**Background**

A maker of car seats needs a lead screw motor: an electric unit that slides a powered front seat along its rail. The driver works it with a plain reversing switch. A flexible shaft can be plugged in to drive a second rail from the same unit.

**Goals**

- Stroke of at least 200 mm.
- Thrust of 1,000 N rated and 2,000 N peak on 12 V, moving 100 kg of seat and sitter along the rails.
- 17 mm/s without load.
- Holds the seat without power.
- Bears being stalled at either end of the stroke, with only the switch and a 20 A fuse ahead of it.
- 10,000 full strokes.
- 200,000 units a year, at a factory cost of 18 dollars or less.

**Constraints**

- Supply 12 V DC, ranging from 9 to 18 V.
- At most 380 mm long, 55 mm wide and 135 mm high; at most 650 g.
- Car interior, −20 to +70 °C, with floor dust. No rattle on the road.
- The seat's bracket holds the drive end by its front and rear faces. Beside the screw it has a pocket 13 x 17.5 mm and 12 mm deep, its near wall 16.8 mm from the screw's axis, which takes the reaction torque without metal contact.
- The rail carries the screw's free end by a 6 mm journal, 11 mm long. The screw ends 298 mm from the drive end's front face.
- The moving rail bolts to an M6 stud, on a seat 13.5 mm above the screw's axis. The rail keeps the travelling part upright and takes its tilting moment.
- The car's plug takes two 2.8 x 0.8 mm tabs, 12 mm apart, and may push or pull with 100 N.
- The flexible shaft ends in a 2.6 mm square.

---

**Fitting a motor behind a 298 mm screw**

The rail fixes 298 mm from the drive end's face to the screw's tip, which leaves 82 mm of the 380 for gearbox and motor. The gearbox takes 38 mm. A motor in line with the screw, 70 mm long with 13 mm of plug above it, would bring the unit to about 420 mm. So the motor stands upright on the gearbox. That uses the height allowed, and it calls for a gear that turns the drive through 90 degrees.

**A screw that must not run back**

The thread has to hold the seat without power. I choose Tr11 x 3 with one start, whose lead angle is 5.7 degrees. With greased friction of 0.12 the friction angle is atan(0.12 / cos 15°) = 7.1 degrees, so it locks. A 5 mm lead on the same bar has a lead angle of about 10.6 degrees and would run back.

At 3 mm a turn, 17 mm/s needs 340 rpm. A small brushed motor runs freely at about 5,090 rpm, so the ratio is 15:1. One worm stage gives that, turns the corner and adds drag against creeping. A brushless motor would need electronics that the plain switch and the cost aim rule out.

The thread takes 1.1 N m a kilonewton. The worm's lead angle is 8.5 degrees, and at a friction of 0.08 it is 63% efficient. At the rated thrust the motor gives 1.1 / (15 x 0.63) = 0.116 N m. With 0.021 N m/A and 1 A of idle current, that is about 6.6 A. The winding has 0.8 ohm, so the speed falls to about 10 mm/s. On 9 V it is nearer 6 mm/s, and a stroke takes about 40 s.

The worst push on the screw comes when the seat jams far out, with the nut 257 mm from the front bush. On the 8 mm root, Euler's load is π² x 206,000 x 201 / 257² = 6.2 kN.

**Stalled on a plain switch**

Nothing limits the current but the winding: 12 / 0.8 = 15 A. Less the idle drag, that is 0.29 N m at the worm, about 2.8 N m at the screw and 2.5 kN of thrust. I size the load path for this.

At the ends of the stroke the force stays local. One rubber bumper meets a flanged nut on the screw itself, and the other meets the front cover, which also carries the screw's front thrust bearing. A jam on the way out pushes on the rear cover instead. Even if the bracket didn't back that cover, the four M3 case screws would take 625 N each, 124 MPa on 5.03 mm². A self-heating breaker opens after about 5 s at 15 A.

The wheel sees 2.8 N m / 9.8 mm, or about 285 N, at its teeth. I estimate 95 MPa at a tooth's root, which is too much for acetal, so the wheel is phosphor bronze. A plain helical wheel would touch the worm in a point. I throat this one, so that its teeth wrap round the worm and bear along a line. It is turned, and its teeth are then cut to the form that a slightly larger twin of the worm sweeps out.

A throat must stay centred on the worm. The screw therefore runs between two needle thrust bearings, which a disc spring preloads with 865 N. The spring lies flat at 930 N. A shim picked in 0.05 mm steps keeps it just short of that, so the screw can barely float. Sintered bushes of 10 and 5 mm carry the screw radially. The worm's own thrust goes into a 607 ball bearing, staked in the housing.

**The gear case**

Housing and covers are die-cast in A380, which suits 200,000 a year and needs machining only at seats, joint faces and screw holes. The housing is bored through at 24.5 mm in one pass and both covers have pilots in that bore, so the gears' centre distance needs no setting. A blade on the housing carries a rubber damper in the bracket's pocket. At a stall it takes 2.8 N m / 21.8 mm = 128 N.

**Iron only where the flux is**

The motor has two ferrite arcs round a 26 mm armature with ten slots, and an air gap of 0.5 mm. The iron behind the magnets has to be thick, but the can's ends carry little flux. A can 1.8 mm thick all over would weigh some 33 g more than what I draw: a 0.8 mm can with a 1 mm ring, 33 mm long, glued in behind the magnets. Can and ring are both made from strip. The ring's open seam sits behind the middle of a magnet, where no flux crosses.

The worm is cut on the armature shaft. The shaft's far end has a 2.7 mm square socket for the flexible shaft.

**The carriage**

The nut is PA6-GF30, moulded complete with its thread; a machined bronze nut would cost more. About 26 mm of full thread gives 330 mm² of flank, so 3 MPa at the rated thrust and 7.5 MPa at a stall. It sits in a drawn steel cage 1.5 mm thick, and its end plates push straight on the cage's end walls. A rubber saddle stops it rattling and carries no thrust. The M6 stud is a bought weld screw.

**Wiring in the open**

There are no outside leads. One moulded card carries brushes, springs, chokes, breaker, capacitor and both plug tabs, so every joint is made and seen before the cap goes on.

**Order of assembly**

The throat can't slide past the worm, so the screw goes in first, with front cover, front bearing, wheel and nut. Then come the rear bearing, the picked shim and the rear cover. The armature is screwed into mesh, its ball bearing is pressed home and staked, and the case screws follow. The can with its magnets is crimped on, then the cap with its card. Last, the carriage is run onto the screw, the stop nut is tightened and crimped, and the damper is pushed onto its blade. Crimps and welds save fasteners but leave little that can be repaired: the unit is replaced whole.

**Against the brief**

- Stroke: met, 226 mm between the bumpers' first contacts, for 200 asked.
- Thrust of 1,000 N with 100 kg on the rails: met by calculation at 20 °C, at 6.6 A.
- Peak of 2,000 N on 12 V: missed in the heat. I work out 2.5 kN, but a quarter more friction leaves only about 2 kN, and at 70 °C, 12.5 A and magnets a tenth weaker leave some 1.85 kN. It needs a longer motor; 13 mm of height is free.
- Speed: by calculation 5,090 / 15 x 3 / 60 = 17 mm/s, with no margin for the motor's spread; to be measured, and the turns trimmed.
- Holding without power: to be tested. The thread locks by little more than one degree. If vibration brings its friction under 0.10, worm and brush drag must hold the seat. Even at 0.05 in both thread and mesh, 1,000 N brings the armature about 0.010 N m, against 0.021 of idle drag.
- Stall at either end: to be tested. On 12 V I estimate the contact pressure on the wheel's teeth at a tenth over the bronze's long-life limit. On 18 V thrust nears 4 kN, with an estimated 150 MPa at a tooth's root. The model names no grade of bronze yet; it needs one that bears both.
- 10,000 strokes: to be tested. The screw has no boot, so dust reaches the nut; the bumpers need wiping lips if it wears early.
- 9 to 18 V, −20 to +70 °C: missed on 9 V in the heat, otherwise to be tested. A stall on 18 V in the cold comes close to demagnetising the magnets' edges; that calls for a field calculation, or magnets of higher coercivity. A fully loaded stroke on 9 V takes 40 s at 6.6 A, while the breaker opens after 60 s at 7 A, and sooner in the heat. If those 60 s hold at 25 °C, it has 95 K to go to its 120 °C; at 70 °C it has 50 K, and opens after at most 60 x 50 / 95 x (7 / 6.6)² = 36 s. The motor suffers too: at 70 °C its magnets are about a tenth weaker and its winding has 0.96 ohm, so full thrust takes 7.1 A. On 9 V that leaves under 4 mm/s, falling as the winding warms, and the seat may stop short whatever the breaker, which the longer motor has to cure too; on 12 V, for which the brief sets the 1,000 N, a hot stroke takes just under 30 s. Before release the breaker, which the model still has, must give way to a slower one that carries 7.1 A for over 40 s at 70 °C; as that one also lets a stall last longer, the winding's heat at a stall has to be worked out with it.
- Size: met, 340 x 47 x 122 mm within 380 x 55 x 135.
- Mass: met by estimate; the pieces add up to less than 600 g, for 650 allowed. To be weighed.
- Rattle: to be tested.
- Bracket, rail, stud and flexible shaft: fits met as drawn, with a damper of 13 x 17.5 x 12 mm at 16.8 mm, a 6 x 11 mm journal, M6 on a 13.5 mm seat and a 2.7 mm socket for 2.6 mm. The bracket must clear the case screws' heads and ends. Driving a second rail isn't shown: its load must come from the buyer.
- Plug force: 50 N on a tab's shoulders is 45 MPa on the plastic; to be tested.
- 200,000 a year: to be tested in a pilot run. The castings, mouldings and stampings suit it; the screw's cut thread and the wheel's teeth are slow steps.
- 18 dollars: not costed. The brushed motor, moulded nut, strip-made can and crimped joints serve it; the throated wheel works against it.

design.py (build123d, millimetres) builds the pieces and their assembly, and ends with product, the parts list, where each made piece names the folder of its shop programs. Its other words: bodies: what moves as one, the first standing still; joins: how the copies of a body hold; joints: a tree, each at 0 in the pose drawn; stops: copies that meet at the end of a range; couples: gears, screws, belts and cables; springs: their two ends; cables: drawn only; order: each copy with the way it comes from, and how far; show: about six seconds of the product at work; stands: false if it is held, hung or bolted down; mounted: what a wall, door or bench holds; hosted: borne by the machine named in part_of; part_of: the larger machine; in_place: wound, tied or threaded where it sits; yearly: how many are made in a year; spec: the ratings, loads, sizes and flows of such a product; drives: what moves each axis; tools: tool points with their payload. Part 1 of 2:

FILE: design.py
"""Car seat slide actuator: a brushed 12 V motor with a worm on its shaft, a bronze wheel, and a lead screw with a caged nut."""
import math

from build123d import *


# ---- Gear case. x = 0 is the front cover's face; the screw points to -x.
AXIS_Z = 16.5  # half the case's height
CASE_NEAR, CASE_FAR, CASE_BULGE_R, CASE_CORNER_R = 13.5, 15.5, 31.5, 4
HOUSING_L, COVER_T = 29, 4.5
CASE_L = HOUSING_L + 2 * COVER_T
CASE_WALL = 2.1
DRAFT_OUT, DRAFT_IN = 0.35, 0.65  # what the walls lose from the parting to each end
BOLT_GRID = (17, 25)
BOLT_D, BOLT_L, BOLT_HOLE, BOLT_WASHER_T, LOCK_WASHER_T = 3, 40, 3.4, 0.5, 1
BOLTS = [(u * BOLT_GRID[0] / 2, v * BOLT_GRID[1] / 2) for u, v in ((1, 1), (-1, 1), (-1, -1), (1, -1))]
CASE_BORE, CASE_RIB, PILOT_PLAY = 24.5, 4, 0.04  # bored through in one pass; it centres both covers
STOCK = 0.3  # on cast faces that are machined
TUBE_R, NECK_R, NECK_Z, FLANGE_D, FLANGE_Z = 8.3, 14.2, 31.3, 38.8, 35.6
BLADE_Y, BLADE_SIZE, BLADE_L = 21.8, (3.2, 8), 17.5  # carries the damper
DAMPER_X, DAMPER_L = -1, 12
DAMPER_CORNERS = [(-5, -9.5, 4), (5.5, -9.5, 4), (3.5, -0.5, 2), (8, 2, 3), (7, 8, 3), (-5, 8, 3)]  # about the blade, each with its radius

# ---- Lead screw, Tr11 x 3, right-handed, one start, lead angle 5.7 degrees. Flanks and basic diameters to ISO 2904;
# the steel thread is 0.2 thinner, and the plastic nut's 0.1 thicker.
SCREW_D, LEAD, THREAD_ROOT_D, THREAD_ROOT_W, THREAD_ANGLE = 11, 3, 8, 1.3, 30
TIP_X, TIP_D, SHOULDER_X, SHOULDER_D, SHOULDER_L = -298, 6, -276, 10.4, 4
STOP_THREAD, STOP_THREAD_L = 8, 11
STOP_RELIEF_D, STOP_RELIEF_L = 6.2, 2
STOP_FLANGE_D, STOP_FLATS, STOP_NUT_H = 21, 13, 8.5
RELIEF, RELIEF_CHAMFER = (0.3, 3.8), 1.2  # run-out of the cut thread, inside the cover

# ---- Worm stage, 15 : 1, one start, lead angle 8.5 degrees
MOTOR_X, MOTOR_Y = CASE_L / 2, 14
WORM_MODULE, WHEEL_TEETH, WORM_PITCH_D, WORM_L, PRESSURE_ANGLE = 1.25, 15, 8.5, 12, 20
WORM_TIP_D, WORM_ROOT_D = WORM_PITCH_D + 2 * WORM_MODULE, WORM_PITCH_D - 2.5 * WORM_MODULE
WORM_ROOT_W, WORM_NECK_D, WORM_NECK_L = 0.85, 5.3, 3
HELIX = math.degrees(math.asin(WORM_MODULE / WORM_PITCH_D))
WORM_LEAD = math.pi * WORM_MODULE / math.cos(math.radians(HELIX))
WHEEL_PITCH_D = WORM_LEAD * WHEEL_TEETH / math.pi
WHEEL_SHIFT = (MOTOR_Y - (WORM_PITCH_D + WHEEL_PITCH_D) / 2) / WORM_MODULE
WHEEL_TIP_D = WHEEL_PITCH_D + 2 * WORM_MODULE * (1 + WHEEL_SHIFT)
THROAT_R = MOTOR_Y - WHEEL_TIP_D / 2
HOB_D, HOB_TIP_R = WORM_TIP_D + WORM_MODULE / 2, 0.3  # the worm's twin, higher by the root clearance; it gives the wheel's teeth their form
WHEEL_RIM_D, WHEEL_RIM_W, WHEEL_CHAMFER = 22.5, 7, 1
WHEEL_FLANGE_D, WHEEL_FLANGE_T, WHEEL_NECK_D, WHEEL_NECK_L = WHEEL_RIM_D - 2 * WHEEL_CHAMFER, 0.6, 16, 1  # the flange backs the front thrust washer
WHEEL, WHEEL_BORE, WHEEL_BACKLASH = (13, 22.5), 8.5, 0.16
WHEEL_THREAD, WHEEL_PITCH, WHEEL_NUT_H, WHEEL_RELIEF_D, WHEEL_RELIEF = 8, 1, 4, 6.7, (20, 22)  # ISO 4035 M8 x 1
WHEEL_THREAD_L = 3.6  # from the wheel's face; it ends inside the thinnest nut, 3.7 high, so that the thrust washer lies on the nut

# ---- Bearings of the screw: a bush and a needle thrust bearing on each side of the wheel
PRESS, RUN = 0.04, 0.03  # interference and running play, on a diameter
BUSH_L, BUSH_SINK, LEAD_IN, LAND = 5, 0.2, 0.3, 0.15  # sintered bushes and their edges
FRONT_JOURNAL_D, FRONT_BUSH_D, REAR_JOURNAL_D, REAR_BUSH_D = 10, 13, 5, 8
FRONT_THRUST_D, REAR_THRUST_D, RACE_T, NEEDLE_D = 24, 15, 1, 2  # AXK 1024 and AXK 0515, each between two AS washers
THRUST_H = NEEDLE_D + 2 * RACE_T
CONE_D, CONE_BORE, CONE_T, CONE_H = 20, 10.2, 0.8, 0.85  # DIN 2093 B 20, free height 1.35
SHIM_T = 0.1  # as picked for the tallest wheel nut
FRONT_BOSS_X, REAR_THRUST_X = WHEEL[0] - THRUST_H, WHEEL[1] + WHEEL_NUT_H
REAR_X = COVER_T + HOUSING_L
CONE_SEAT = REAR_THRUST_X + THRUST_H + SHIM_T + CONE_H - REAR_X  # from the rear cover's face
CONE_RIM, REAR_RECESS, REAR_BOSS_D, REAR_BOSS_H = 0.8, 2.5, 11.5, 5.8
SCREW_END_X = REAR_X + CONE_SEAT + BUSH_L

# ---- Bearings of the armature: a ball bearing over the worm takes its thrust both ways, and the far end floats in a bush
BALL_BORE, BALL_RING_D, BALL_D, BALL_W, BALL_Z, BALL_PRESS = 7, 10.8, 19, 6, 32, 0.008  # 607, on seats of k5 and N7
BALL_BOSS_D, STAKES, STAKE_W, STAKE_T = 24, 6, 3, 0.7
COLLAR_D, COLLAR_T, CLIP_GROOVE_D, E_CLIP_D, E_CLIP_T, E_CLIP_PLAY = 9.5, 1.2, 6, 12, 0.7, 0.05  # DIN 6799 6
SHAFT_D, MOTOR_BUSH_D = 5, 10
RETAINER_D, RETAINER_BORE, RETAINER_T, RETAINER_SEAT, BUSH_BOSS_D = 13, 8.6, 0.3, 1, 15.6
RETAINER_NOTCHES, RETAINER_NOTCH_D, RETAINER_PRESS = 6, 2.4, 0.09

# ---- Can, flux ring and magnets
CAN_D, CAN_L, CAN_Z, CAN_T = 39, 70, 38, 0.8
CAN_BORE = CAN_D - 2 * CAN_T
CAP_TURN = 8  # the cap is clocked by so many degrees
KEY_W, KEY_H = 10, 6
CRIMP_W, CRIMP_H, SLIT_H, CRIMP_DEPTH = 14, 3, 1.5, 2.6
CRIMP_SEAT = CAN_BORE / 2 - CRIMP_DEPTH
CRIMPS = [(0, 0, CRIMP_H), (180, 0, CRIMP_H)] + [(a + CAP_TURN, CAN_L - CRIMP_H, CAN_L - CRIMP_H - SLIT_H) for a in (90, 270)]  # angle, strip, slit
SEAM_ANGLE = 50
SPIGOT_D, SPIGOT_Z = CAN_BORE - 0.2, CAN_Z + 6  # enters the smallest can; the crimps take up the play
FLUX_RING_T, FLUX_RING_L, FLUX_RING_SEAM, FLUX_RING_PLAY = 1, 33, 1.5, 0.04
FLUX_RING_D = CAN_BORE - FLUX_RING_PLAY
FLUX_RING_BORE = FLUX_RING_D - 2 * FLUX_RING_T
MAGNET_BORE, MAGNET_L, MAGNET_GAP = 27, 23, 13
CLIP_WIRE, CLIP_LEG, CLIP_X = 1, 16, 15

# ---- End cap; z = 0 is the can's rim
CAP_Z, CAP_D, CAP_H, CAP_WALL = CAN_Z + CAN_L, 39.5, 4, 1.8
CAP_ROOF, CAP_FLATS = 2, 27.8  # the posts' bosses join the flats behind the crimp pockets
UPPER_BUSH_Z = CAP_Z + CAP_ROOF - BUSH_L
SOCKET_X, SOCKET_SIZE, SOCKET_H, SOCKET_WALL = -12.3, (8.4, 20.4), 9.5, 1.2
SOCKET_RIB_PITCH, WINDOW_SIZE, WINDOW_Z = 5, (2.6, 2.4), 10
BOSS_D, BOSS_BORE, BOSS_H, BOSS_RIB = 11, 6.6, 8.5, (18.8, 1.5)
BLADE_W, BLADE_T, BLADE_PITCH, BLADE_H = 2.8, 0.8, 12, 7.5  # tabs 2.8 x 0.8 to DIN 46244

# ---- Armature: 10 coils of 26 turns, 0.021 N m/A and 0.8 ohm; on 12 V, 5090 rpm free at 1 A, and 15 A stalled
ROTOR_D, ROTOR_BORE, SLOTS, TOOTH_W, YOKE_D, SHOE_T, SLOT_MOUTH = 26, 6, 10, 2.2, 11, 1.3, 1.8
LAMINATIONS, LAMINATION_T, INSULATOR_T, SLEEVE_D, SLEEVE_L, OVERHANG = 44, 0.5, 1, 8.5, 7, 6
PEGS, PEG_R, PEG_D, PEG_H = 5, 4.4, 1.2, 0.25  # interlock the laminations
LINER_T, LINER_BEND_R = 0.2, 0.3
STACK_L = LAMINATIONS * LAMINATION_T
COMMUTATOR_D, COMMUTATOR_L, NOSE_D, NOSE_L = 10, 12, 6.6, 2
COMMUTATOR_Z = UPPER_BUSH_Z - 1 - COMMUTATOR_L
STACK_Z = COMMUTATOR_Z - SLEEVE_L - STACK_L
MAGNET_Z = STACK_Z - (MAGNET_L - STACK_L) / 2
FLUX_RING_Z = STACK_Z - (FLUX_RING_L - STACK_L) / 2
SHANK_D, SHAFT_TOP = BALL_BORE - 0.1, CAP_Z + CAP_ROOF + 1
SQUARE, SQUARE_L = 2.7, 8  # socket for the 2.6 square of a flexible shaft to the other rail

# ---- Brush gear; z = 0 is the card's top
BRUSH_W, BRUSH_L, BRUSH_LEAD_IN, GUIDE_T, GUIDE_SPAN = 4.5, 8, 0.8, 1.3, (6.2, 10.5)
CARD_Z, CARD_T, CARD_D, CARD_BORE = CAP_Z - KEY_H - BRUSH_W - 0.3, 1.5, 36.2, 11.6
TERMINAL_W, TAIL_W, TAIL_L, PEDESTAL_SIZE = 4.4, 3, 1.8, (2.6, 5.2, 3)
BRUSH_BACK = COMMUTATOR_D / 2 + BRUSH_L
WIRE_D, PIGTAIL_Y, BRUSH_WEAR = 0.8, BRUSH_BACK - 1, 2
SPRING_WIRE, SPRING_R, SPRING_TURNS, SPRING_PITCH, SPRING_LEGS, SPRING_Z = 0.5, 1.9, 5.25, 0.55, (6, 8), 0.8
SPRING_RISE = SPRING_TURNS * SPRING_PITCH
POST_X, POST_Y, POST_D, POST_H = 7, BRUSH_BACK + SPRING_WIRE / 2 - SPRING_R, 2.8, 7.8
POSTS = [(POST_X, POST_Y), (POST_X, -POST_Y), (-14.8, 0)]
ANCHOR_D, ANCHOR_H, KEEPER_H = 2, 6, 0.6
CHOKE_AT, CHOKE_D, CHOKE_CORE, CHOKE_L = (-8, 11), 4.2, 3, 10.5
BREAKER_X, BREAKER_SIZE = -8.7, (4.2, 13, 4)
CAPACITOR_X, CAPACITOR_Z = -10, 106.5

# ---- Carriage; its origin lies on the screw's axis
CARRIAGE_X = -161
CAGE_SIZE, CAGE_TOP, CAGE_SKIRT, CAGE_T, CAGE_CORNER_R, CAGE_EDGE_R = (33, 25), 13.5, 5, 1.5, 5.5, 4
EYE_D, EAR_D = 14, 20
BUFFER_T, BUFFER_SQUEEZE, NUT_TOP, NUT_BARREL_D, NUT_WALL = 1, 0.2, 9.5, 15.8, 2.2
NUT_PLAY, NUT_END_D, NUT_END_T, NUT_RIB_PITCH = 0.1, 19, 2.7, 11  # each end bears on the cage itself
NUT_SIZE = (CAGE_SIZE[0] - 2 * (CAGE_T + NUT_PLAY), CAGE_SIZE[1] - 2 * (CAGE_T + BUFFER_T - BUFFER_SQUEEZE))
NUT_BORE, NUT_MAJOR_D, NUT_ROOT_W = 8.5, 11.5, 0.86
BUMPER_D, BUMPER_L, BUMPER_BORE = 21, 8.5, 11.8
STUD_D, STUD_L, STUD_HEAD_D, STUD_HEAD_T = 6, 18, 14, 2.2
PIP_R, PIP_D, PIP_ANGLE = 5.8, 1.5, -10
CARRIAGE_HALF = CAGE_SIZE[0] / 2 + BUMPER_L
TRAVEL = [SHOULDER_X + CARRIAGE_HALF - CARRIAGE_X, -CARRIAGE_HALF - CARRIAGE_X]

UP = (Align.CENTER, Align.CENTER, Align.MIN)
DOWN = (Align.CENTER, Align.CENTER, Align.MAX)
OUTWARD = (Align.MIN, Align.CENTER, Align.MIN)
CUT, KEEP = Mode.SUBTRACT, Mode.INTERSECT


# ---------------------------------------------------------------- sketches and cutters that pieces share
def polar(radius, degrees):
    return radius * math.cos(math.radians(degrees)), radius * math.sin(math.radians(degrees))


def half_section(*points, plane=Plane.XZ):
    """The (radius, height) outline of a round piece; a third number rounds that corner."""
    with BuildSketch(plane) as section:
        with BuildLine():
            Polyline(*[point[:2] for point in points], close=True)
        make_face()
        for r, z, blend in (point for point in points if len(point) == 3):
            fillet(section.vertices().sort_by_distance((r, z))[0], blend)
    return section.sketch


def thread_groove(root_d, mouth_d, root_w, angle, lead):
    """One right-handed turn of a groove about z."""
    mouth_w = root_w + abs(mouth_d - root_d) * math.tan(math.radians(angle / 2))
    with BuildPart() as groove:
        with BuildLine() as path:
            Helix(lead, lead, root_d / 2)
        section = half_section((root_d / 2, -root_w / 2), (mouth_d / 2, -mouth_w / 2), (mouth_d / 2, mouth_w / 2), (root_d / 2, root_w / 2))
        sweep(section, path.line, is_frenet=True)
    return groove.part


def case_outline(plane=Plane.XY, inset=0.0, near_inset=None):
    """The gear case seen along the screw: flat on the near side, bulged on the worm's."""
    near = CASE_NEAR - (inset if near_inset is None else near_inset)
    with BuildSketch(plane) as outline:
        with Locations((-near, 0)):
            Rectangle(2 * CASE_BULGE_R, 2 * (AXIS_Z - inset), align=(Align.MIN, Align.CENTER))
        with Locations((CASE_FAR - CASE_BULGE_R, 0)):
            Circle(CASE_BULGE_R - inset, mode=KEEP)
        fillet(outline.vertices().filter_by(lambda v: abs(v.Y) > 1), CASE_CORNER_R - inset)
    return outline.sketch


def plain_bush(outside, bore):
    """Pressed in on a mandrel that keeps its bore. Each lead-in ends in a land, so that the punches have no feather edge."""
    r, b = (outside + PRESS) / 2, bore / 2
    end = [(b, LEAD_IN), (b + LAND, LEAD_IN), (b + LAND + LEAD_IN, 0), (r - LAND - LEAD_IN, 0), (r - LAND, LEAD_IN), (r, LEAD_IN)]
    with BuildPart() as bush:
        revolve(half_section(*end, *[(radius, BUSH_L - z) for radius, z in reversed(end)]), Axis.Z)
    return bush.part


def flat_ring(outside, bore, thickness):
    with BuildPart() as ring:
        Cylinder(outside / 2, thickness, align=UP)
        Hole(bore / 2)
    return ring.part


# ---------------------------------------------------------------- gear case
WORM_PLANE = Plane.XZ.offset(-MOTOR_Y)
WORM_AXIS = Axis((0, MOTOR_Y, 0), (0, 0, 1))
SCREW_PLANE = Plane((0, 0, AXIS_Z), x_dir=(0, 0, 1), z_dir=(0, 1, 0))
SCREW_AXIS = Axis((0, 0, AXIS_Z), (1, 0, 0))


def worm_well():
    """The room for worm and ball bearing, as cast."""
    seat, ball_top, tip = BALL_D / 2 - STOCK, BALL_Z + BALL_W, WORM_TIP_D / 2
    floor, moat = AXIS_Z - WORM_L / 2 - 1, FLANGE_Z + 1.5
    with BuildPart() as well:
        with BuildSketch(Plane.XY.offset(SPIGOT_Z + 1)) as mouth:
            with Locations((0, MOTOR_Y)):
                Circle(SPIGOT_D / 2 - 1.3)
                Rectangle(2 * CRIMP_SEAT - 2.6, CAN_D, mode=KEEP)
            fillet(mouth.vertices(), 3)
        extrude(amount=SPIGOT_Z + 1 - moat, dir=(0, 0, -1), taper=3.5)
        revolve(half_section((0, moat), (BALL_BOSS_D / 2 + 0.1, moat), (BALL_BOSS_D / 2, ball_top, 0.4), (0, ball_top), plane=WORM_PLANE), WORM_AXIS, mode=CUT)
        revolve(half_section((0, floor), (tip + 0.5, floor, 0.8), (tip + 1.3, BALL_Z + STOCK), (seat - 0.35, BALL_Z + STOCK, 0.5), (seat, ball_top), (0, ball_top),
                             plane=WORM_PLANE), WORM_AXIS)
    return well.part


def housing_casting():
    """Origin: under the screw's axis, in the plane of the worm's."""
    middle, ends = Plane.YZ.shift_origin((0, 0, AXIS_Z)), (-HOUSING_L / 2, HOUSING_L / 2 + STOCK)
    tube_z, spigot, core = AXIS_Z - WORM_L / 2 - 2.8, SPIGOT_D / 2 + STOCK, CASE_NEAR - CASE_WALL - 0.1
    with BuildSketch(middle) as ribs:  # with the flat wall, they carry the case's bore
        Rectangle(CASE_RIB + 1, 2 * AXIS_Z - 0.8)
        Rectangle(CASE_FAR - 0.4, CASE_RIB + 1, align=(Align.MIN, Align.CENTER))
    with BuildPart() as room:
        for end in ends:
            loft([case_outline(middle, CASE_WALL), case_outline(middle.offset(end), CASE_WALL - DRAFT_IN)], ruled=True)
            extrude(ribs.sketch, amount=abs(end), dir=(end, 0, 0), taper=2, mode=CUT)
        revolve(half_section((0, ends[0]), (core + DRAFT_IN, ends[0]), (core, 0), (core + DRAFT_IN, ends[1]), (0, ends[1]), plane=SCREW_PLANE), SCREW_AXIS)
    with BuildPart() as housing:
        for end in ends:
            loft([case_outline(middle), case_outline(middle.offset(end), DRAFT_OUT, 0)], ruled=True)
        # worm tube, neck, flange and the can's spigot
        revolve(half_section((0, tube_z), (TUBE_R - 0.7, tube_z + 0.2, 2), (TUBE_R, NECK_Z - 1.5, 1), (BALL_BOSS_D / 2 - 0.5, NECK_Z - 1.2, 0.8), (BALL_BOSS_D / 2 - 0.5, NECK_Z + 0.3),
                             (NECK_R, NECK_Z + 0.5, 0.6), (NECK_R, FLANGE_Z - 0.6, 0.7), (FLANGE_D / 2, FLANGE_Z, 0.6), (FLANGE_D / 2, CAN_Z), (spigot, CAN_Z),
                             (spigot, SPIGOT_Z), (0, SPIGOT_Z), plane=WORM_PLANE), WORM_AXIS)
        with BuildSketch(Plane.YZ) as blade:
            with Locations((BLADE_Y, AXIS_Z)):
                RectangleRounded(*BLADE_SIZE, 1)
        extrude(amount=BLADE_L, dir=(-1, 0, 0), taper=1.2)
        extrude(blade.sketch, amount=3, dir=(1, 0, 0), taper=3)
        with BuildSketch(Plane.YZ):  # a web ties the blade's root to the case, and stops the damper
            with Locations((CASE_FAR - 1.2, AXIS_Z)):
                Rectangle(BLADE_Y - CASE_FAR + 1.2, CASE_WALL, align=(Align.MIN, Align.CENTER))
        extrude(amount=MOTOR_X - DAMPER_X - DAMPER_L, dir=(-1, 0, 0), taper=1.2)
        add(room.part, mode=CUT)
        add(worm_well(), mode=CUT)
        # flats for the can's lower crimps, wider than its strips
        for side in (1, -1):
            with BuildSketch(Plane.YZ.offset(side * CRIMP_SEAT)):
                with Locations((MOTOR_Y, CAN_Z + CRIMP_H)):
                    Rectangle(CRIMP_W + 2, 7, align=(Align.CENTER, Align.MAX))
            extrude(amount=4, dir=(side, 0, 0), taper=-2, mode=CUT)
        Box(SPIGOT_D, 2 * CAN_D, SPIGOT_Z, align=UP, mode=KEEP)  # the lips over those flats are cast to size
    return housing.part


def housing_machined():
    half, bore, seat, spigot, ball_top = HOUSING_L / 2, CASE_BORE / 2, (BALL_D - BALL_PRESS) / 2, SPIGOT_D / 2, BALL_Z + BALL_W
    middle = Plane.YZ.shift_origin((0, 0, AXIS_Z))
    with BuildPart() as housing:
        add(housing_casting())
        extrude(case_outline(middle.offset(half), -0.2), amount=1, mode=CUT)
        revolve(half_section((0, -half), (bore + LEAD_IN, -half), (bore, LEAD_IN - half), (bore, half - LEAD_IN), (bore + LEAD_IN, half), (0, half),
                             plane=SCREW_PLANE), SCREW_AXIS, mode=CUT)
        revolve(half_section((0, BALL_Z), (seat, BALL_Z), (seat, ball_top - LEAD_IN), (seat + LEAD_IN, ball_top), (0, ball_top), plane=WORM_PLANE), WORM_AXIS, mode=CUT)
        revolve(half_section((spigot, CAN_Z), (spigot + 1, CAN_Z), (spigot + 1, SPIGOT_Z), (spigot - 0.5, SPIGOT_Z), (spigot, SPIGOT_Z - 0.5), plane=WORM_PLANE), WORM_AXIS, mode=CUT)
    return housing.part


def make_gear_housing():
    """Six stakes hold the ball bearing down against the worm's thrust."""
    rim = (0, MOTOR_Y, BALL_Z + BALL_W)
    with BuildPart() as housing:
        add(housing_machined())
        with Locations(rim), PolarLocations(BALL_D / 2 - 0.8, STAKES, 30):
            Box(1.6, STAKE_W, STAKE_T, align=OUTWARD)
        with Locations(rim), PolarLocations(BALL_D / 2 + 1.5, STAKES, 30):
            Box(1.4, STAKE_W, 0.9, align=DOWN, mode=CUT)
    return housing.part


def cover_pilot(length, way):
    """What is milled away round a cover's pilot, which stands on z = 0 and points up (1) or down (-1)."""
    r = (CASE_BORE - PILOT_PLAY) / 2
    with BuildPart() as waste:
        revolve(half_section(*[(radius, way * z) for radius, z in ((r, 0), (2 * AXIS_Z, 0), (2 * AXIS_Z, length + 1), (0, length + 1), (0, length),
                                                                   (r - LEAD_IN, length), (r, length - LEAD_IN))]), Axis.Z)
    return waste.part


def front_cover_casting():
    """z = 0 is the outer face."""
    face, boss, pilot, seat = COVER_T + STOCK, FRONT_BOSS_X + STOCK, CASE_BORE / 2 + STOCK, FRONT_BUSH_D / 2
    with BuildPart() as cover:
        extrude(case_outline(Plane.XY.offset(face)), amount=face, dir=(0, 0, -1), taper=2.5)
        fillet(cover.edges().group_by(Axis.Z)[0], 0.6)
        with Locations((0, 0, face)):
            Cone(pilot + 0.15, pilot - 0.05, boss - face, align=UP)
        revolve(half_section((seat + 1.5, boss), (seat + 1.95, 2.3, 0.6), (pilot - 2.25, 2.3, 0.6), (pilot - 1.8, boss)), Axis.Z, mode=CUT)
        Cone(SCREW_D / 2 + 0.2, seat - STOCK, boss, align=UP, mode=CUT)
    return cover.part


def make_front_cover():
    with BuildPart() as cover:
        add(front_cover_casting())
        with Locations((0, 0, COVER_T)):
            add(cover_pilot(FRONT_BOSS_X - COVER_T, 1), mode=CUT)
        with Locations((0, 0, FRONT_BOSS_X)):
            CounterSinkHole(FRONT_BUSH_D / 2, FRONT_BUSH_D / 2 + LEAD_IN, BUSH_L + BUSH_SINK, counter_sink_angle=90)
        with Locations(*[(u, v, COVER_T) for u, v in BOLTS]):
            CounterSinkHole(BOLT_D / 2, BOLT_D / 2 + 0.2, counter_sink_angle=90)
    return cover.part


def rear_cover_casting():
    """z = 0 is the face that lies on the housing."""
    pilot, seat, rim, floor = CASE_BORE / 2 + STOCK, CONE_SEAT - STOCK, CONE_SEAT - CONE_RIM - STOCK, COVER_T - REAR_RECESS
    bush, nest = REAR_BUSH_D / 2 - STOCK, CONE_D / 2 - 0.1
    edge = case_outline(inset=2.2)
    with BuildPart() as cover:
        extrude(case_outline(Plane.XY.offset(-STOCK)), amount=COVER_T + STOCK, taper=2.5)
        fillet(cover.edges().group_by(Axis.Z)[-1], 0.6)
        with BuildSketch(Plane.XY.offset(COVER_T)) as recess:
            add(edge)
            with Locations(*BOLTS):
                Circle(4, mode=CUT)
            fillet(recess.vertices().filter_by(lambda v: abs(v.Y) > 1 and min(abs(abs(v.X) - BOLT_GRID[0] / 2), abs(abs(v.Y) - BOLT_GRID[1] / 2)) > 0.1), 1.2)
        extrude(amount=-REAR_RECESS, mode=CUT)
        Cone(REAR_BOSS_D / 2 + 0.2, REAR_BOSS_D / 2, REAR_BOSS_H, align=UP)
        fillet(cover.faces().filter_by(Plane.XY).filter_by_position(Axis.Z, floor - 0.1, floor + 0.1).edges(), 0.7)
        # the pilot, with the coned spring's nest and a ring cored out under it
        revolve(half_section((0, 0), (pilot + 0.1, 0), (pilot, rim), (nest, rim), (nest - 0.1, seat), (nest - 0.9, seat), (nest - 1.1, -STOCK),
                             (bush + 2.8, -STOCK), (bush + 2.6, seat), (0, seat)), Axis.Z)
        with Locations((0, 0, seat)):
            Cone(bush, bush - 0.4, BUSH_L + BUSH_SINK + STOCK + 0.8, align=UP, mode=CUT)
    return cover.part


def make_rear_cover():
    bush, nest = REAR_BUSH_D / 2, CONE_D / 2 + 0.2
    floor = CONE_SEAT + BUSH_SINK + BUSH_L
    with BuildPart() as cover:
        add(rear_cover_casting())
        add(cover_pilot(CONE_RIM - CONE_SEAT, -1), mode=CUT)
        revolve(half_section((0, floor), (bush, floor), (bush, CONE_SEAT + LEAD_IN), (bush + LEAD_IN, CONE_SEAT), (nest, CONE_SEAT), (nest, CONE_SEAT - 2), (0, CONE_SEAT - 2)),
                Axis.Z, mode=CUT)
        with Locations(*BOLTS):
            Hole(BOLT_HOLE / 2)
    return cover.part


def make_mount_damper():
    """A lobed rubber block; the seat's bracket shuts it in and takes the reaction torque from it."""
    pocket = DAMPER_X + DAMPER_L - (MOTOR_X - BLADE_L)
    with BuildPart() as damper:
        with BuildSketch() as outline:
            Polygon(*[corner[:2] for corner in DAMPER_CORNERS], align=None)
            for u, v, radius in DAMPER_CORNERS:
                fillet(outline.vertices().sort_by_distance((u, v))[0], radius)
        extrude(amount=DAMPER_L)
        with BuildSketch(Plane.XY.offset(DAMPER_L)):  # grips the blade
            RectangleRounded(BLADE_SIZE[0] - 0.9, BLADE_SIZE[1] - 0.9, 0.6)
        extrude(amount=-pocket, mode=CUT)
    return damper.part


# ---------------------------------------------------------------- screw and its bearings
def screw_end():
    """The wheel's end of the screw, from its tip on: rear journal, the nut's thread, the wheel's knurled seat and the front journal."""
    rear, thread, seat, front = (REAR_JOURNAL_D - RUN) / 2, WHEEL_THREAD / 2, (WHEEL_BORE + PRESS) / 2, (FRONT_JOURNAL_D - RUN) / 2
    thread_end = WHEEL[1] + WHEEL_THREAD_L
    return [(rear - LEAD_IN, SCREW_END_X), (rear, SCREW_END_X - LEAD_IN), (rear, thread_end), (thread - 0.6, thread_end), (thread, thread_end - 0.6),
            (thread, WHEEL_RELIEF[1]), (WHEEL_RELIEF_D / 2, WHEEL_RELIEF[1]), (WHEEL_RELIEF_D / 2, WHEEL_RELIEF[0]),
            (seat - 0.2, WHEEL_RELIEF[0]), (seat, WHEEL_RELIEF[0] - 0.6), (seat, WHEEL[0]), (front - 0.1, WHEEL[0]), (front, WHEEL[0] - 0.5), (front, RELIEF[1])]


def screw_blank():
    """z is the product's x."""
    r, stop, neck, tip = SCREW_D / 2, STOP_THREAD / 2, THREAD_ROOT_D / 2 - 0.05, TIP_D / 2
    stop_x = SHOULDER_X - STOP_THREAD_L
    with BuildPart() as blank:
        revolve(half_section(
            (0, TIP_X), (tip - 0.5, TIP_X), (tip, TIP_X + 0.5), (tip, stop_x), (stop, stop_x + 1),
            (stop, SHOULDER_X - STOP_RELIEF_L), (STOP_RELIEF_D / 2, SHOULDER_X - STOP_RELIEF_L), (STOP_RELIEF_D / 2, SHOULDER_X),
            (SHOULDER_D / 2, SHOULDER_X), (r, SHOULDER_X + SHOULDER_L), (r, RELIEF[0] - RELIEF_CHAMFER), (neck, RELIEF[0]), (neck, RELIEF[1]),
            *reversed(screw_end()), (0, SCREW_END_X)), Axis.Z)
    return blank.part


def make_lead_screw():
    groove = thread_groove(THREAD_ROOT_D, SCREW_D + 0.4, THREAD_ROOT_W, THREAD_ANGLE, LEAD)
    with BuildPart() as screw:
        add(screw_blank(), rotation=(0, 0, 90))
        with Locations(*[Location((0, 0, z - 0.4 * LEAD), -0.4 * 360) for z in range(SHOULDER_X, LEAD, LEAD)]):
            add(groove, mode=CUT, clean=False)
    return screw.part


def wheel_root(z):
    return MOTOR_Y - math.sqrt(HOB_D ** 2 / 4 - z ** 2)


def hob_flank(radius):
    """Half the thickness of the hob's tooth: the worm's thread and the backlash, with a rounded tip."""
    angle, centre = math.radians(PRESSURE_ANGLE), HOB_D / 2 - HOB_TIP_R
    blend = centre + HOB_TIP_R * math.sin(angle)
    straight = (WORM_LEAD + WHEEL_BACKLASH - WORM_ROOT_W) / 2 - (min(radius, blend) - WORM_ROOT_D / 2) * math.tan(angle)
    return straight - HOB_TIP_R * math.cos(angle) + math.sqrt(max(HOB_TIP_R ** 2 - (max(radius, blend) - centre) ** 2, 0))


def wheel_flank(z, radius, side):
    """How many degrees to that side the hob opens a tooth gap as it rolls through it, so far off the plane of the worm's axis."""
    def opened(turn):
        depth = MOTOR_Y - radius * math.cos(turn)
        flank = hob_flank(math.hypot(depth, z)) + side * WORM_LEAD * math.atan2(z, depth) / math.tau
        return turn + (flank - radius * math.sin(turn)) / (WHEEL_PITCH_D / 2)

    swing = math.acos(wheel_root(z) / radius)
    return side * math.degrees(max(opened(swing * k / 100) for k in range(-100, 101)))


def tooth_gap(z):
    """The section of a gap that opens along x."""
    root, mouth, steps = wheel_root(z), WHEEL_RIM_D / 2 + 0.05, [k / 10 for k in range(11)]
    radii = [root + (mouth - root) * step ** 2 for step in steps]
    left, right = ([polar(radius, wheel_flank(z, radius, side)) for radius in radii] for side in (1, -1))
    with BuildSketch(Plane.XY.offset(z)) as gap:
        with BuildLine():
            add([Edge.make_spline(flank, parameters=steps) for flank in (left, right)])
            Polyline(left[-1], (MOTOR_Y, 0), right[-1])
            RadiusArc(left[0], right[0], root)
        make_face()
    return gap.sketch


def make_worm_wheel():
    """Throated: tips, roots and flanks wrap round the worm, which so bears on each tooth along a line. z = 0 lies in the plane of the worm's axis."""
    bore, neck, flange, rim = (d / 2 for d in (WHEEL_BORE, WHEEL_NECK_D, WHEEL_FLANGE_D, WHEEL_RIM_D))
    half, (front, rear) = WHEEL_RIM_W / 2, (x - MOTOR_X for x in WHEEL)
    sections = [tooth_gap((half + 0.1) * k / 5) for k in range(-5, 6)]
    with BuildPart() as gap:
        loft(sections)
    with BuildPart() as wheel:
        revolve(half_section((bore + LAND, front), (flange - LAND, front), (flange, front + LAND), (flange, front + WHEEL_FLANGE_T), (neck, -half - WHEEL_NECK_L), (neck, -half),
                             (flange, -half), (rim, WHEEL_CHAMFER - half), (rim, rear - WHEEL_CHAMFER), (flange, rear), (bore, rear), (bore, front + LAND)), Axis.Z)
        Torus(MOTOR_Y, THROAT_R, mode=CUT)
        with PolarLocations(0, WHEEL_TEETH, 180 / WHEEL_TEETH):
            add(gap.part, mode=CUT)
    return wheel.part


def make_front_bush():
    return plain_bush(FRONT_BUSH_D, FRONT_JOURNAL_D)


def make_rear_bush():
    return plain_bush(REAR_BUSH_D, REAR_JOURNAL_D)


def make_coned_spring():
    """Drawn as the rear cover presses it, with 865 N; it lies flat at 930 N."""
    t, outer, inner = CONE_T, CONE_D / 2, CONE_BORE / 2
    with BuildPart() as spring:
        revolve(half_section((outer - 0.4, 0), (outer, 0), (outer, t), (inner + 0.4, CONE_H), (inner, CONE_H), (inner, CONE_H - t)), Axis.Z)
    return spring.part


def make_shim():
    """Picked for each case, so that the coned spring stands just short of flat and the wheel's throat stays on the worm under any thrust."""
    return flat_ring(REAR_THRUST_D, REAR_JOURNAL_D + 0.1, SHIM_T)


def needle_cage(outside, bore):
    """The standing washer of a needle thrust bearing, with the caged needles on it."""
    with BuildPart() as cage:
        Cylinder(outside / 2, RACE_T, align=UP)
        Cylinder(outside / 2 - 0.2, RACE_T + NEEDLE_D, align=UP)
        Hole(bore / 2 + 0.05)
    return cage.part


def make_front_needle_cage():
    return needle_cage(FRONT_THRUST_D, FRONT_JOURNAL_D)


def make_front_needle_washer():
    return flat_ring(FRONT_THRUST_D, FRONT_JOURNAL_D + 0.1, RACE_T)


def make_rear_needle_cage():
    return needle_cage(REAR_THRUST_D, REAR_JOURNAL_D)


def make_rear_needle_washer():
    return flat_ring(REAR_THRUST_D, REAR_JOURNAL_D + 0.1, RACE_T)


# ---------------------------------------------------------------- motor
def can_blank():
    """Rolled from strip, with a slit beside each strip that is crimped later."""
    with BuildPart() as can:
        Cylinder(CAN_D / 2, CAN_L, align=UP, rotation=(0, 0, SEAM_ANGLE))
        Hole(CAN_BORE / 2)
        with Locations((0, 0, CAN_L)):
            Box(2 * CAN_D, KEY_W, KEY_H, align=DOWN, rotation=(0, 0, CAP_TURN), mode=CUT)
        with Locations(*[Location((0, 0, slit), angle) for angle, _, slit in CRIMPS]):
            Box(CAN_D, CRIMP_W, SLIT_H, align=OUTWARD, mode=CUT)
    return can.part


def make_motor_can():
    w = CRIMP_W / 2
    outer, inner = (math.sqrt(d * d / 4 - w * w) for d in (CAN_D, CAN_BORE))
    strips = [Location((0, 0, strip), angle) for angle, strip, _ in CRIMPS]
    with BuildPart() as can:
        add(can_blank())
        with Locations(*strips):
            Box(CAN_D, CRIMP_W, CRIMP_H, align=OUTWARD, mode=CUT)
        with BuildSketch(*strips):
            with BuildLine():
                ThreePointArc((outer, -w), (CRIMP_SEAT + CAN_T, 0), (outer, w))
                Line((outer, w), (inner, w))
                ThreePointArc((inner, w), (CRIMP_SEAT, 0), (inner, -w))
                Line((inner, -w), (outer, -w))
            make_face()
        extrude(amount=CRIMP_H)
    return can.part


def make_flux_ring():
    """Lines the can behind the magnets, and carries their flux with it. Its open seam lies behind the middle of a magnet, where no flux crosses"""
    with BuildPart() as ring:
        Cylinder(FLUX_RING_D / 2, FLUX_RING_L, align=UP)
        Hole(FLUX_RING_BORE / 2)
        Box(FLUX_RING_D, FLUX_RING_SEAM, FLUX_RING_L, align=OUTWARD, mode=CUT)
    return ring.part


def make_magnet():
    with BuildPart() as magnet:
        with BuildSketch():
            Circle(FLUX_RING_BORE / 2 - 0.03)
            Circle(MAGNET_BORE / 2, mode=CUT)
            with Locations((0, MAGNET_GAP / 2)):
                Rectangle(2 * CLIP_X + 2, CAN_D, align=(Align.CENTER, Align.MIN), mode=KEEP)
        extrude(amount=MAGNET_L)
    return magnet.part


CLIP_R = (MAGNET_GAP - CLIP_WIRE) / 2 + 0.15  # sprung into the gap between the magnets


def make_magnet_clip():
    with BuildPart() as clip:
        with BuildLine(Plane.YZ) as path:
            Line((-CLIP_R, CLIP_LEG), (-CLIP_R, 0))
            ThreePointArc((-CLIP_R, 0), (0, -CLIP_R), (CLIP_R, 0))
            Line((CLIP_R, 0), (CLIP_R, CLIP_LEG))
        with BuildSketch(Plane.XY.offset(CLIP_LEG)):
            with Locations((0, -CLIP_R)):
                Circle(CLIP_WIRE / 2)
        sweep(path=path.line)
    return clip.part


def shaft_profile(stock=0.0):
    """From the worm up, with so much to grind on ball bearing's seat and journal; z = 0 is the height of the screw's axis."""
    tip, neck, collar, shank, groove = WORM_TIP_D / 2, WORM_NECK_D / 2, COLLAR_D / 2, SHANK_D / 2, CLIP_GROOVE_D / 2
    ball, stack, hub, journal = (BALL_BORE + BALL_PRESS) / 2 + stock, (ROTOR_BORE + PRESS) / 2, (SHAFT_D + PRESS) / 2, (SHAFT_D - RUN) / 2 + stock
    low, high, clip = AXIS_Z - WORM_L / 2, AXIS_Z + WORM_L / 2, BALL_Z + BALL_W + E_CLIP_PLAY
    outline = [(neck, low), (tip, low + 1), (tip, high - 1), (neck, high), (neck, high + WORM_NECK_L), (shank, high + WORM_NECK_L + 1),
               (shank, BALL_Z - COLLAR_T), (collar, BALL_Z - COLLAR_T), (collar, BALL_Z), (ball, BALL_Z), (ball, clip),
               (groove, clip), (groove, clip + E_CLIP_T + E_CLIP_PLAY), (shank, clip + E_CLIP_T + E_CLIP_PLAY),
               (shank, STACK_Z), (stack, STACK_Z), (stack, COMMUTATOR_Z - 0.6), (stack - 0.2, COMMUTATOR_Z), (hub, COMMUTATOR_Z),
               (hub, COMMUTATOR_Z + COMMUTATOR_L - NOSE_L), (journal, COMMUTATOR_Z + COMMUTATOR_L - NOSE_L), (journal, SHAFT_TOP - LEAD_IN), (journal - LEAD_IN, SHAFT_TOP)]
    return [(r, z - AXIS_Z) for r, z in outline]


def make_armature_shaft():
    """Shaft and worm in one. Stack and commutator are pressed on its knurls, each to a shoulder."""
    groove = thread_groove(WORM_ROOT_D, WORM_TIP_D + 0.4, WORM_ROOT_W, 2 * PRESSURE_ANGLE, WORM_LEAD)
    outline = shaft_profile()
    with BuildPart() as shaft:
        revolve(half_section((0, outline[0][1]), *outline, (0, outline[-1][1]), plane=Plane.YZ), Axis.Z)
        with BuildSketch(Plane.XY.offset(outline[-1][1])):
            Rectangle(SQUARE, SQUARE)
        extrude(amount=-SQUARE_L, mode=CUT)
        with Locations(*[(0, 0, k * WORM_LEAD) for k in range(-2, 2)]):
            add(groove, mode=CUT, clean=False)
    return shaft.part


def slot_outline():
    """The ten winding slots."""
    with BuildSketch() as slots:
        Circle(ROTOR_D / 2 - SHOE_T)
        Circle(YOKE_D / 2, mode=CUT)
        with PolarLocations(ROTOR_D / 4, SLOTS):
            Rectangle(ROTOR_D / 2, TOOTH_W, mode=CUT)
    return slots.sketch


def rotor_outline(diameter, bore):
    slots = slot_outline()
    with BuildSketch() as outline:
        Circle(diameter / 2)
        add(slots, mode=CUT)
        with PolarLocations(ROTOR_D / 2 - 1, SLOTS, 180 / SLOTS):
            Rectangle(3, SLOT_MOUTH, mode=CUT)
        Circle(bore / 2, mode=CUT)
    return outline.sketch


def make_lamination():
    """The die presses each one's pegs into the pits of the next, so that the stack leaves it as one block with its slots in line."""
    with BuildPart() as lamination:
        extrude(rotor_outline(ROTOR_D, ROTOR_BORE), amount=LAMINATION_T)
        with PolarLocations(PEG_R, PEGS):
            Cylinder(PEG_D / 2, LAMINATION_T + PEG_H, align=UP)
            Cylinder((PEG_D - PRESS) / 2, PEG_H, align=UP, mode=CUT)
    return lamination.part


def make_core_insulator():
    with BuildPart() as insulator:
        extrude(rotor_outline(ROTOR_D - 0.4, SHANK_D), amount=INSULATOR_T)
        Cone(SLEEVE_D / 2 + 0.1, SLEEVE_D / 2, SLEEVE_L, align=UP)
        Cone(SHANK_D / 2 + 0.13, SHANK_D / 2 + 0.06, SLEEVE_L, align=UP, mode=CUT)
        with PolarLocations(0, PEGS):  # notches for the last lamination's pegs
            Box(PEG_R + PEG_D / 2 + 0.1, PEG_D + 0.2, PEG_H, align=OUTWARD, mode=CUT)
    return insulator.part


HALF_SLOT = 180 / SLOTS
LINER_LIP_TURN = 97  # degrees by which each lip folds in under its shoe


def liner_outline(inset):
    """The room so far inside a slot liner's skin, for a slot along x: a round-bottomed vee, whose legs fold in under the shoes."""
    sine, tangent = math.sin(math.radians(HALF_SLOT)), math.tan(math.radians(HALF_SLOT))
    apex = TOOTH_W / 2 / sine
    bottom_r = (YOKE_D / 2 - apex) / (1 / sine - 1)
    leg = math.sqrt((ROTOR_D / 2 - SHOE_T) ** 2 - (TOOTH_W / 2) ** 2) - TOOTH_W / 2 / tangent
    corner = Vector(apex, 0) + Vector(polar(leg, HALF_SLOT))
    crown = corner.X + corner.Y / math.tan(math.radians(LINER_LIP_TURN - HALF_SLOT))
    with BuildSketch() as outline:
        Polygon((apex, 0), (corner.X, -corner.Y), (crown, 0), (corner.X, corner.Y), align=None)
        fillet(outline.vertices().sort_by(Axis.X)[0], bottom_r)
        fillet(outline.vertices().filter_by(lambda v: abs(v.Y) > corner.Y - 0.01), LINER_BEND_R + LINER_T)
        if inset:
            offset(amount=-inset)
    return outline.sketch

def make_slot_liner():
    """Film that keeps the wire off the stamped edges; it runs through both end insulators, and clocks them to the stack."""
    skin, room = liner_outline(0), liner_outline(LINER_T)
    with BuildPart() as liner:
        with BuildSketch():
            add(skin)
            add(room, mode=CUT)
            with Locations((ROTOR_D / 2, 0)):
                Rectangle(ROTOR_D / 4, SLOT_MOUTH, mode=CUT)
        extrude(amount=STACK_L + 2 * INSULATOR_T)
    return liner.part


def make_winding():
    """The coils' sides lie in lined slots, and their ends round the insulators' sleeves."""
    inner, outer, side = SLEEVE_D / 2 + 0.2, ROTOR_D / 2 - SHOE_T - 0.1, liner_outline(LINER_T + 0.02)
    with BuildPart() as winding:
        with BuildSketch(Plane.XZ) as heads:
            with Locations((inner, STACK_L / 2 + INSULATOR_T)):
                Rectangle(outer - inner, OVERHANG - INSULATOR_T, align=Align.MIN)
            fillet(heads.vertices().group_by(Axis.Y)[-1], 3)
        revolve(axis=Axis.Z)
        mirror(about=Plane.XY)
        with BuildSketch():
            with PolarLocations(0, SLOTS, HALF_SLOT):
                add(side)
        extrude(amount=STACK_L / 2 + INSULATOR_T, both=True)
    return winding.part


def make_commutator():
    """Its nose parts the brushes as the cap goes on."""
    with BuildPart() as commutator:
        revolve(half_section((0, 0), (COMMUTATOR_D / 2, 0), (COMMUTATOR_D / 2, COMMUTATOR_L - NOSE_L), (NOSE_D / 2, COMMUTATOR_L), (0, COMMUTATOR_L)), Axis.Z)
        with PolarLocations(COMMUTATOR_D / 2 - 0.5, SLOTS):  # hooks
            Box(2.2, 1.2, 2, align=OUTWARD)
        with PolarLocations(COMMUTATOR_D / 2 - 0.8, SLOTS, 180 / SLOTS):  # gaps between the bars
            Box(1, 0.4, COMMUTATOR_L, align=OUTWARD, mode=CUT)
        with PolarLocations(COMMUTATOR_D / 2 + 1.3, SLOTS):  # coil ends, fused under the hooks
            Cylinder(0.35, SLEEVE_L - OVERHANG + 0.03, align=DOWN)
        Hole(SHAFT_D / 2)
    return commutator.part


def make_motor_bush():
    return plain_bush(MOTOR_BUSH_D, SHAFT_D)


def make_bush_retainer():
    with BuildPart() as retainer:
        with BuildSketch():
            Circle(RETAINER_D / 2)
            Circle(RETAINER_BORE / 2, mode=CUT)
            with PolarLocations(RETAINER_D / 2, RETAINER_NOTCHES):
                Circle(RETAINER_NOTCH_D / 2, mode=CUT)
        extrude(amount=RETAINER_T)
    return retainer.part


# ---------------------------------------------------------------- end cap and brush gear
def crimp_pockets():
    """Where the can's upper strips are pressed in over the cap's skirt."""
    with BuildPart() as pockets:
        with BuildSketch(Plane.XY.offset(CAP_H)):
            with PolarLocations(CRIMP_SEAT - 0.15, 2, 90):
                Rectangle(6, CRIMP_W + 0.6, align=(Align.MIN, Align.CENTER))
        extrude(amount=CAP_H + CRIMP_H, dir=(0, 0, -1), taper=1)
    return pockets.part


def latch_window():
    with BuildPart() as window:
        with Locations((SOCKET_X - SOCKET_SIZE[0] / 2 + SOCKET_WALL + 0.2, 0, WINDOW_Z)):
            Box(CAN_D, *WINDOW_SIZE, align=(Align.MAX, Align.CENTER, Align.CENTER))
    return window.part


def bush_seat():
    """The section of the seat for the motor bush and its retainer, under the cap's roof."""
    bush, retainer = MOTOR_BUSH_D / 2, (RETAINER_D - RETAINER_PRESS) / 2
    depths = [(0, 0), (bush - 0.02, 0), (bush - 0.02, BUSH_L - LEAD_IN), (bush + LEAD_IN, BUSH_L), (retainer, BUSH_L), (retainer, BUSH_L + RETAINER_SEAT - LEAD_IN),
              (RETAINER_D / 2 + 0.2, BUSH_L + RETAINER_SEAT), (0, BUSH_L + RETAINER_SEAT)]
    return half_section(*[(r, CAP_ROOF - depth) for r, depth in depths])


def make_end_cap():
    skirt, room = SPIGOT_D / 2, SPIGOT_D / 2 - CAP_WALL
    depth = CAP_ROOF + KEY_H
    with BuildPart() as cap:
        Cone(CAP_D / 2, CAP_D / 2 - 0.07, CAP_H, align=UP)
        fillet(cap.edges().group_by(Axis.Z)[-1], 0.5)
        revolve(half_section((0, 0), (skirt, 0), (skirt - 0.06, 0.5 - KEY_H), (skirt - 0.5, -KEY_H), (0, -KEY_H)), Axis.Z)
        with BuildSketch():  # keys in the can's notches
            Circle(CAN_D / 2)
            Rectangle(2 * CAN_D, KEY_W - 0.2, mode=KEEP)
        extrude(amount=KEY_H - 0.2, dir=(0, 0, -1), taper=1)
        # the room inside, round the crimp pockets, the posts' bosses and the ribs over the brushes
        with BuildSketch(Plane.XY.offset(-KEY_H)):
            Circle(room)
            Rectangle(CAN_D, CAP_FLATS, mode=KEEP)
        extrude(amount=depth, taper=1, mode=CUT)
        with BuildSketch(Plane.XY.offset(CAP_ROOF)):
            with Locations(*POSTS):
                Circle(POST_D + 0.1)
        extrude(amount=depth, dir=(0, 0, -1), taper=1)
        with BuildSketch(Plane.XY.offset(CAP_ROOF)):
            with PolarLocations(BUSH_BOSS_D / 2 - 0.6, 2, 90):
                Rectangle(7.4, 1.6, align=(Align.MIN, Align.CENTER))
        extrude(amount=depth, dir=(0, 0, -1), taper=1)
        with Locations((0, 0, CAP_ROOF)):
            Cone(BUSH_BOSS_D / 2 - 0.1, BUSH_BOSS_D / 2, BUSH_L + RETAINER_SEAT, align=DOWN)
        revolve(bush_seat(), Axis.Z, mode=CUT)
        with Locations(*[(x, y, -KEY_H) for x, y in POSTS]):
            Cone(POST_D / 2 - 0.08, POST_D / 2 - 0.15, depth - 0.5, align=UP, mode=CUT)
        with Locations(*[(x, y, -KEY_H) for x, y in POSTS[:2]]):  # collars that keep the brush springs down on their seats
            Cylinder(SPRING_R + SPRING_WIRE, KEEPER_H, align=DOWN)
            Cylinder(POST_D / 2 + 0.05, KEEPER_H, align=DOWN, mode=CUT)
        add(crimp_pockets(), mode=CUT)
        # hollow boss for a flexible shaft, with its ribs
        with BuildSketch(Plane.XY.offset(CAP_H)):
            Circle(BOSS_D / 2)
        extrude(amount=BOSS_H, taper=1)
        with BuildSketch(Plane.XY.offset(CAP_H)):
            with Locations((SOCKET_X + SOCKET_SIZE[0] / 2 - 0.6, 0)):
                Rectangle(*BOSS_RIB, align=(Align.MIN, Align.CENTER))
        extrude(amount=BOSS_H, taper=1)
        with Locations((0, 0, CAP_ROOF)):
            Cone(BOSS_BORE / 2, BOSS_BORE / 2 + 0.2, CAP_H + BOSS_H - CAP_ROOF, align=UP, mode=CUT)
        # socket with two key ribs and a latch window
        with BuildSketch(Plane.XY.offset(CAP_H)):
            with Locations((SOCKET_X, 0)):
                RectangleRounded(*SOCKET_SIZE, 0.8)
        extrude(amount=SOCKET_H, taper=0.6)
        with BuildSketch(Plane.XY.offset(CAP_H + SOCKET_H)):
            with Locations((SOCKET_X, 0)):
                Rectangle(*(s - 2 * SOCKET_WALL + 0.2 for s in SOCKET_SIZE))
            with Locations((SOCKET_X - SOCKET_SIZE[0] / 2, 0)), GridLocations(0, SOCKET_RIB_PITCH, 1, 2):
                Rectangle(6.4, 1.1, mode=CUT)
        extrude(amount=SOCKET_H, dir=(0, 0, -1), taper=0.6, mode=CUT)
        add(latch_window(), mode=CUT)
        with Locations((SOCKET_X, 0, CAP_ROOF)), GridLocations(0, BLADE_PITCH, 1, 2):  # the tabs come up through these
            Box(BLADE_T + 0.2, BLADE_W + 0.2, CAP_H - CAP_ROOF, align=UP, mode=CUT)
    return cap.part


def make_brush_card():
    """It carries the whole circuit, terminals too, so that every lead is joined in the open before the cap goes over it."""
    anchor_x, anchor_y = POST_X + SPRING_R - (SPRING_WIRE + ANCHOR_D) / 2, POST_Y - SPRING_LEGS[0] + 1
    with BuildPart() as card:
        Cylinder(CARD_D / 2, CARD_T, align=DOWN)
        chamfer(card.edges().group_by(Axis.Z)[0], 0.4)
        Hole(CARD_BORE / 2)
        with Locations((CHOKE_AT[0], 0)), GridLocations(0, 2 * CHOKE_AT[1], 1, 2):
            Hole(CHOKE_CORE / 2 + 0.08)
        with BuildSketch():  # brush guides
            with GridLocations(BRUSH_W + GUIDE_T + 0.2, sum(GUIDE_SPAN), 2, 2):
                Rectangle(GUIDE_T, GUIDE_SPAN[1] - GUIDE_SPAN[0])
        extrude(amount=BRUSH_W, taper=0.6)
        with Locations((-(BRUSH_W + GUIDE_T) / 2, 0, BRUSH_W / 2 - WIRE_D)), GridLocations(0, 2 * PIGTAIL_Y, 1, 2):  # the pigtails' way as the brushes wear
            Box(2 * GUIDE_T, 2 * BRUSH_WEAR + WIRE_D, BRUSH_W, align=UP, mode=CUT)
        with BuildSketch():  # the springs' anchors
            with Locations((anchor_x, anchor_y), (anchor_x, -anchor_y)):
                Circle(ANCHOR_D / 2 + 0.02)
        extrude(amount=ANCHOR_H, taper=0.6)
        with Locations(*POSTS):
            Cone(POST_D / 2, POST_D / 2 - 0.075, POST_H, align=UP)
        chamfer(card.edges().group_by(Axis.Z)[-1], 0.3)
        with Locations(*POSTS[:2]):
            Cylinder(SPRING_R + SPRING_WIRE, SPRING_Z - SPRING_WIRE / 2, align=UP)
        with PolarLocations(CARD_D / 2 - 1.15, 3):  # stops on the cap's skirt, which leave the brushes free under its ribs
            Cone(0.9, 0.8, CAP_Z - KEY_H - CARD_Z, align=UP)
        with Locations((BREAKER_X, 0)), GridLocations(0, BREAKER_SIZE[1] + 1.2, 1, 2):  # the breaker lies between these and the terminals' pedestals
            Box(BREAKER_SIZE[0] + 1, 1, 2, align=UP)
        with Locations((SOCKET_X, 0)), GridLocations(0, BLADE_PITCH, 1, 2):
            Box(*PEDESTAL_SIZE, align=UP)
            Box(BLADE_T, TAIL_W, 2 * PEDESTAL_SIZE[2], mode=CUT)
    return card.part


def make_brush():
    """Origin on the armature's axis; the face is bedded to the commutator, and bevelled for its nose."""
    with BuildPart() as brush:
        with BuildSketch():
            Rectangle(BRUSH_W, BRUSH_BACK, align=(Align.CENTER, Align.MIN))
            Circle(COMMUTATOR_D / 2, mode=CUT)
        extrude(amount=BRUSH_W)
        Cone(COMMUTATOR_D / 2 + BRUSH_LEAD_IN, COMMUTATOR_D / 2, BRUSH_LEAD_IN, align=UP, mode=CUT)
    return brush.part


def make_brush_spring():
    """The first leg lies on its anchor, the second presses the brush in."""
    with BuildPart() as spring:
        with BuildLine() as path:
            coil = Helix(SPRING_PITCH, SPRING_RISE, SPRING_R)
            TangentArc(coil @ 0, (SPRING_R, -SPRING_LEGS[0], 0), tangent=-(coil % 0))
            TangentArc(coil @ 1, (-SPRING_LEGS[1], SPRING_R, SPRING_RISE), tangent=coil % 1)
        with BuildSketch(path.wire() ^ 0):
            Circle(SPRING_WIRE / 2)
        sweep(path=path.wire())
    return spring.part


def terminal_outline(splay=0.0):
    """The flat terminal, (across, up); 0 is the card's top. Its body stands between the pedestal and the cap's roof, which take the plug's push and pull;
    the tail's ears are splayed under the card."""
    tab, body, tail = BLADE_W / 2, TERMINAL_W / 2, TAIL_W / 2
    foot, roof, top = PEDESTAL_SIZE[2], CAP_Z + CAP_ROOF - CARD_Z - 0.1, CAP_Z + CAP_H + BLADE_H - CARD_Z
    side = [(tail + splay - 0.4, 1.1 * splay - CARD_T - TAIL_L), (tail + splay, 1.1 * splay + 0.6 - CARD_T - TAIL_L), (tail + splay, -CARD_T), (tail - 0.02, -CARD_T),
            (tail - 0.02, foot), (body, foot), (body, roof), (tab, roof), (tab, top - 1), (tab - 0.6, top)]
    return side + [(-u, v) for u, v in reversed(side)]


def make_terminal(splay=0.5):
    with BuildPart() as terminal:
        with BuildSketch(Plane.YZ):
            Polygon(*terminal_outline(splay), align=None)
        extrude(amount=BLADE_T / 2, both=True)
    return terminal.part


def make_choke():
    turns = 12
    pitch = CHOKE_L / turns
    ridges = [p for k in range(turns) for p in ((CHOKE_D / 2 - 0.25, k * pitch), (CHOKE_D / 2, (k + 0.3) * pitch), (CHOKE_D / 2, (k + 0.7) * pitch))]
    with BuildPart() as choke:
        revolve(half_section((0, 0), *ridges, (CHOKE_D / 2 - 0.25, CHOKE_L), (0, CHOKE_L)), Axis.Z)
        Cylinder(CHOKE_CORE / 2, CARD_T, align=DOWN)
    return choke.part


def make_thermal_breaker():
    with BuildPart() as breaker:
        Box(*BREAKER_SIZE, align=UP)
        chamfer(breaker.edges().filter_by(Axis.Y), 0.3)
    return breaker.part


def make_capacitor():
    """Its two legs lie on the terminals."""
    reach = SOCKET_X + BLADE_T / 2 + 0.25 - CAPACITOR_X
    with BuildPart() as capacitor:
        Box(2.5, 4, 4)
        fillet(capacitor.edges(), 0.8)
        for side in (1, -1):
            with BuildLine() as leg:
                FilletPolyline((0, side * 1.5), (0, side * 3.2), (reach, side * 3.6), (reach, side * (BLADE_PITCH / 2 + 1)), radius=0.6)
            with BuildSketch(Plane((0, side * 1.5, 0), z_dir=(0, side, 0))):
                Circle(0.26)
            sweep(path=leg.line)
    return capacitor.part


# ---------------------------------------------------------------- carriage
def cage_form(inset, depth):
    """The drawn box, so far inside the cage's skin, down to so far under the axis."""
    with BuildPart() as form:
        with BuildSketch(Plane.XY.offset(-depth)):
            RectangleRounded(CAGE_SIZE[0] - 2 * inset, CAGE_SIZE[1] - 2 * inset, CAGE_CORNER_R - inset)
        extrude(amount=CAGE_TOP - inset + depth)
        fillet(form.edges().group_by(Axis.Z)[-1], CAGE_EDGE_R - inset)
    return form.part


def cage_trim(ear_d):
    """The rim seen along the screw: short sides, and an ear round each eye."""
    with BuildSketch(Plane.YZ) as trim:
        with Locations((0, -CAGE_SKIRT)):
            Rectangle(2 * CAGE_SIZE[1], 2 * CAGE_TOP, align=(Align.CENTER, Align.MIN))
        Circle(ear_d / 2)
    return trim.sketch


def make_nut_cage():
    with BuildPart() as cage:
        add(cage_form(0, EAR_D))
        add(cage_form(CAGE_T, EAR_D), mode=CUT)
        extrude(cage_trim(EAR_D), amount=CAGE_SIZE[0], both=True, mode=KEEP)
        Cylinder(EYE_D / 2, 2 * CAGE_SIZE[0], rotation=(0, 90, 0), mode=CUT)
        Hole(STUD_D / 2 + 0.1)
        with PolarLocations(PIP_R, 3, PIP_ANGLE):
            Hole(PIP_D / 2)
    return cage.part


def make_nut_buffer():
    """A rubber saddle between nut and cage, which keeps the nut from rattling. It carries no thrust."""
    with BuildPart() as buffer:
        add(cage_form(CAGE_T, CAGE_SKIRT - 1))
        with BuildSketch(Plane.XY.offset(NUT_TOP)):
            Rectangle(CAGE_SIZE[0], CAGE_SIZE[1] - 2 * (CAGE_T + BUFFER_T))
            with GridLocations(CAGE_SIZE[0], 0, 2, 1):
                Rectangle(2 * CAGE_CORNER_R, CAGE_SIZE[1])
        extrude(amount=-EAR_D, mode=CUT)
        Hole(STUD_HEAD_D / 2 + 0.2)
    return buffer.part


NUT_RECESS = BUFFER_T - NUT_PLAY - BUFFER_SQUEEZE  # the bumpers' necks press on its floor
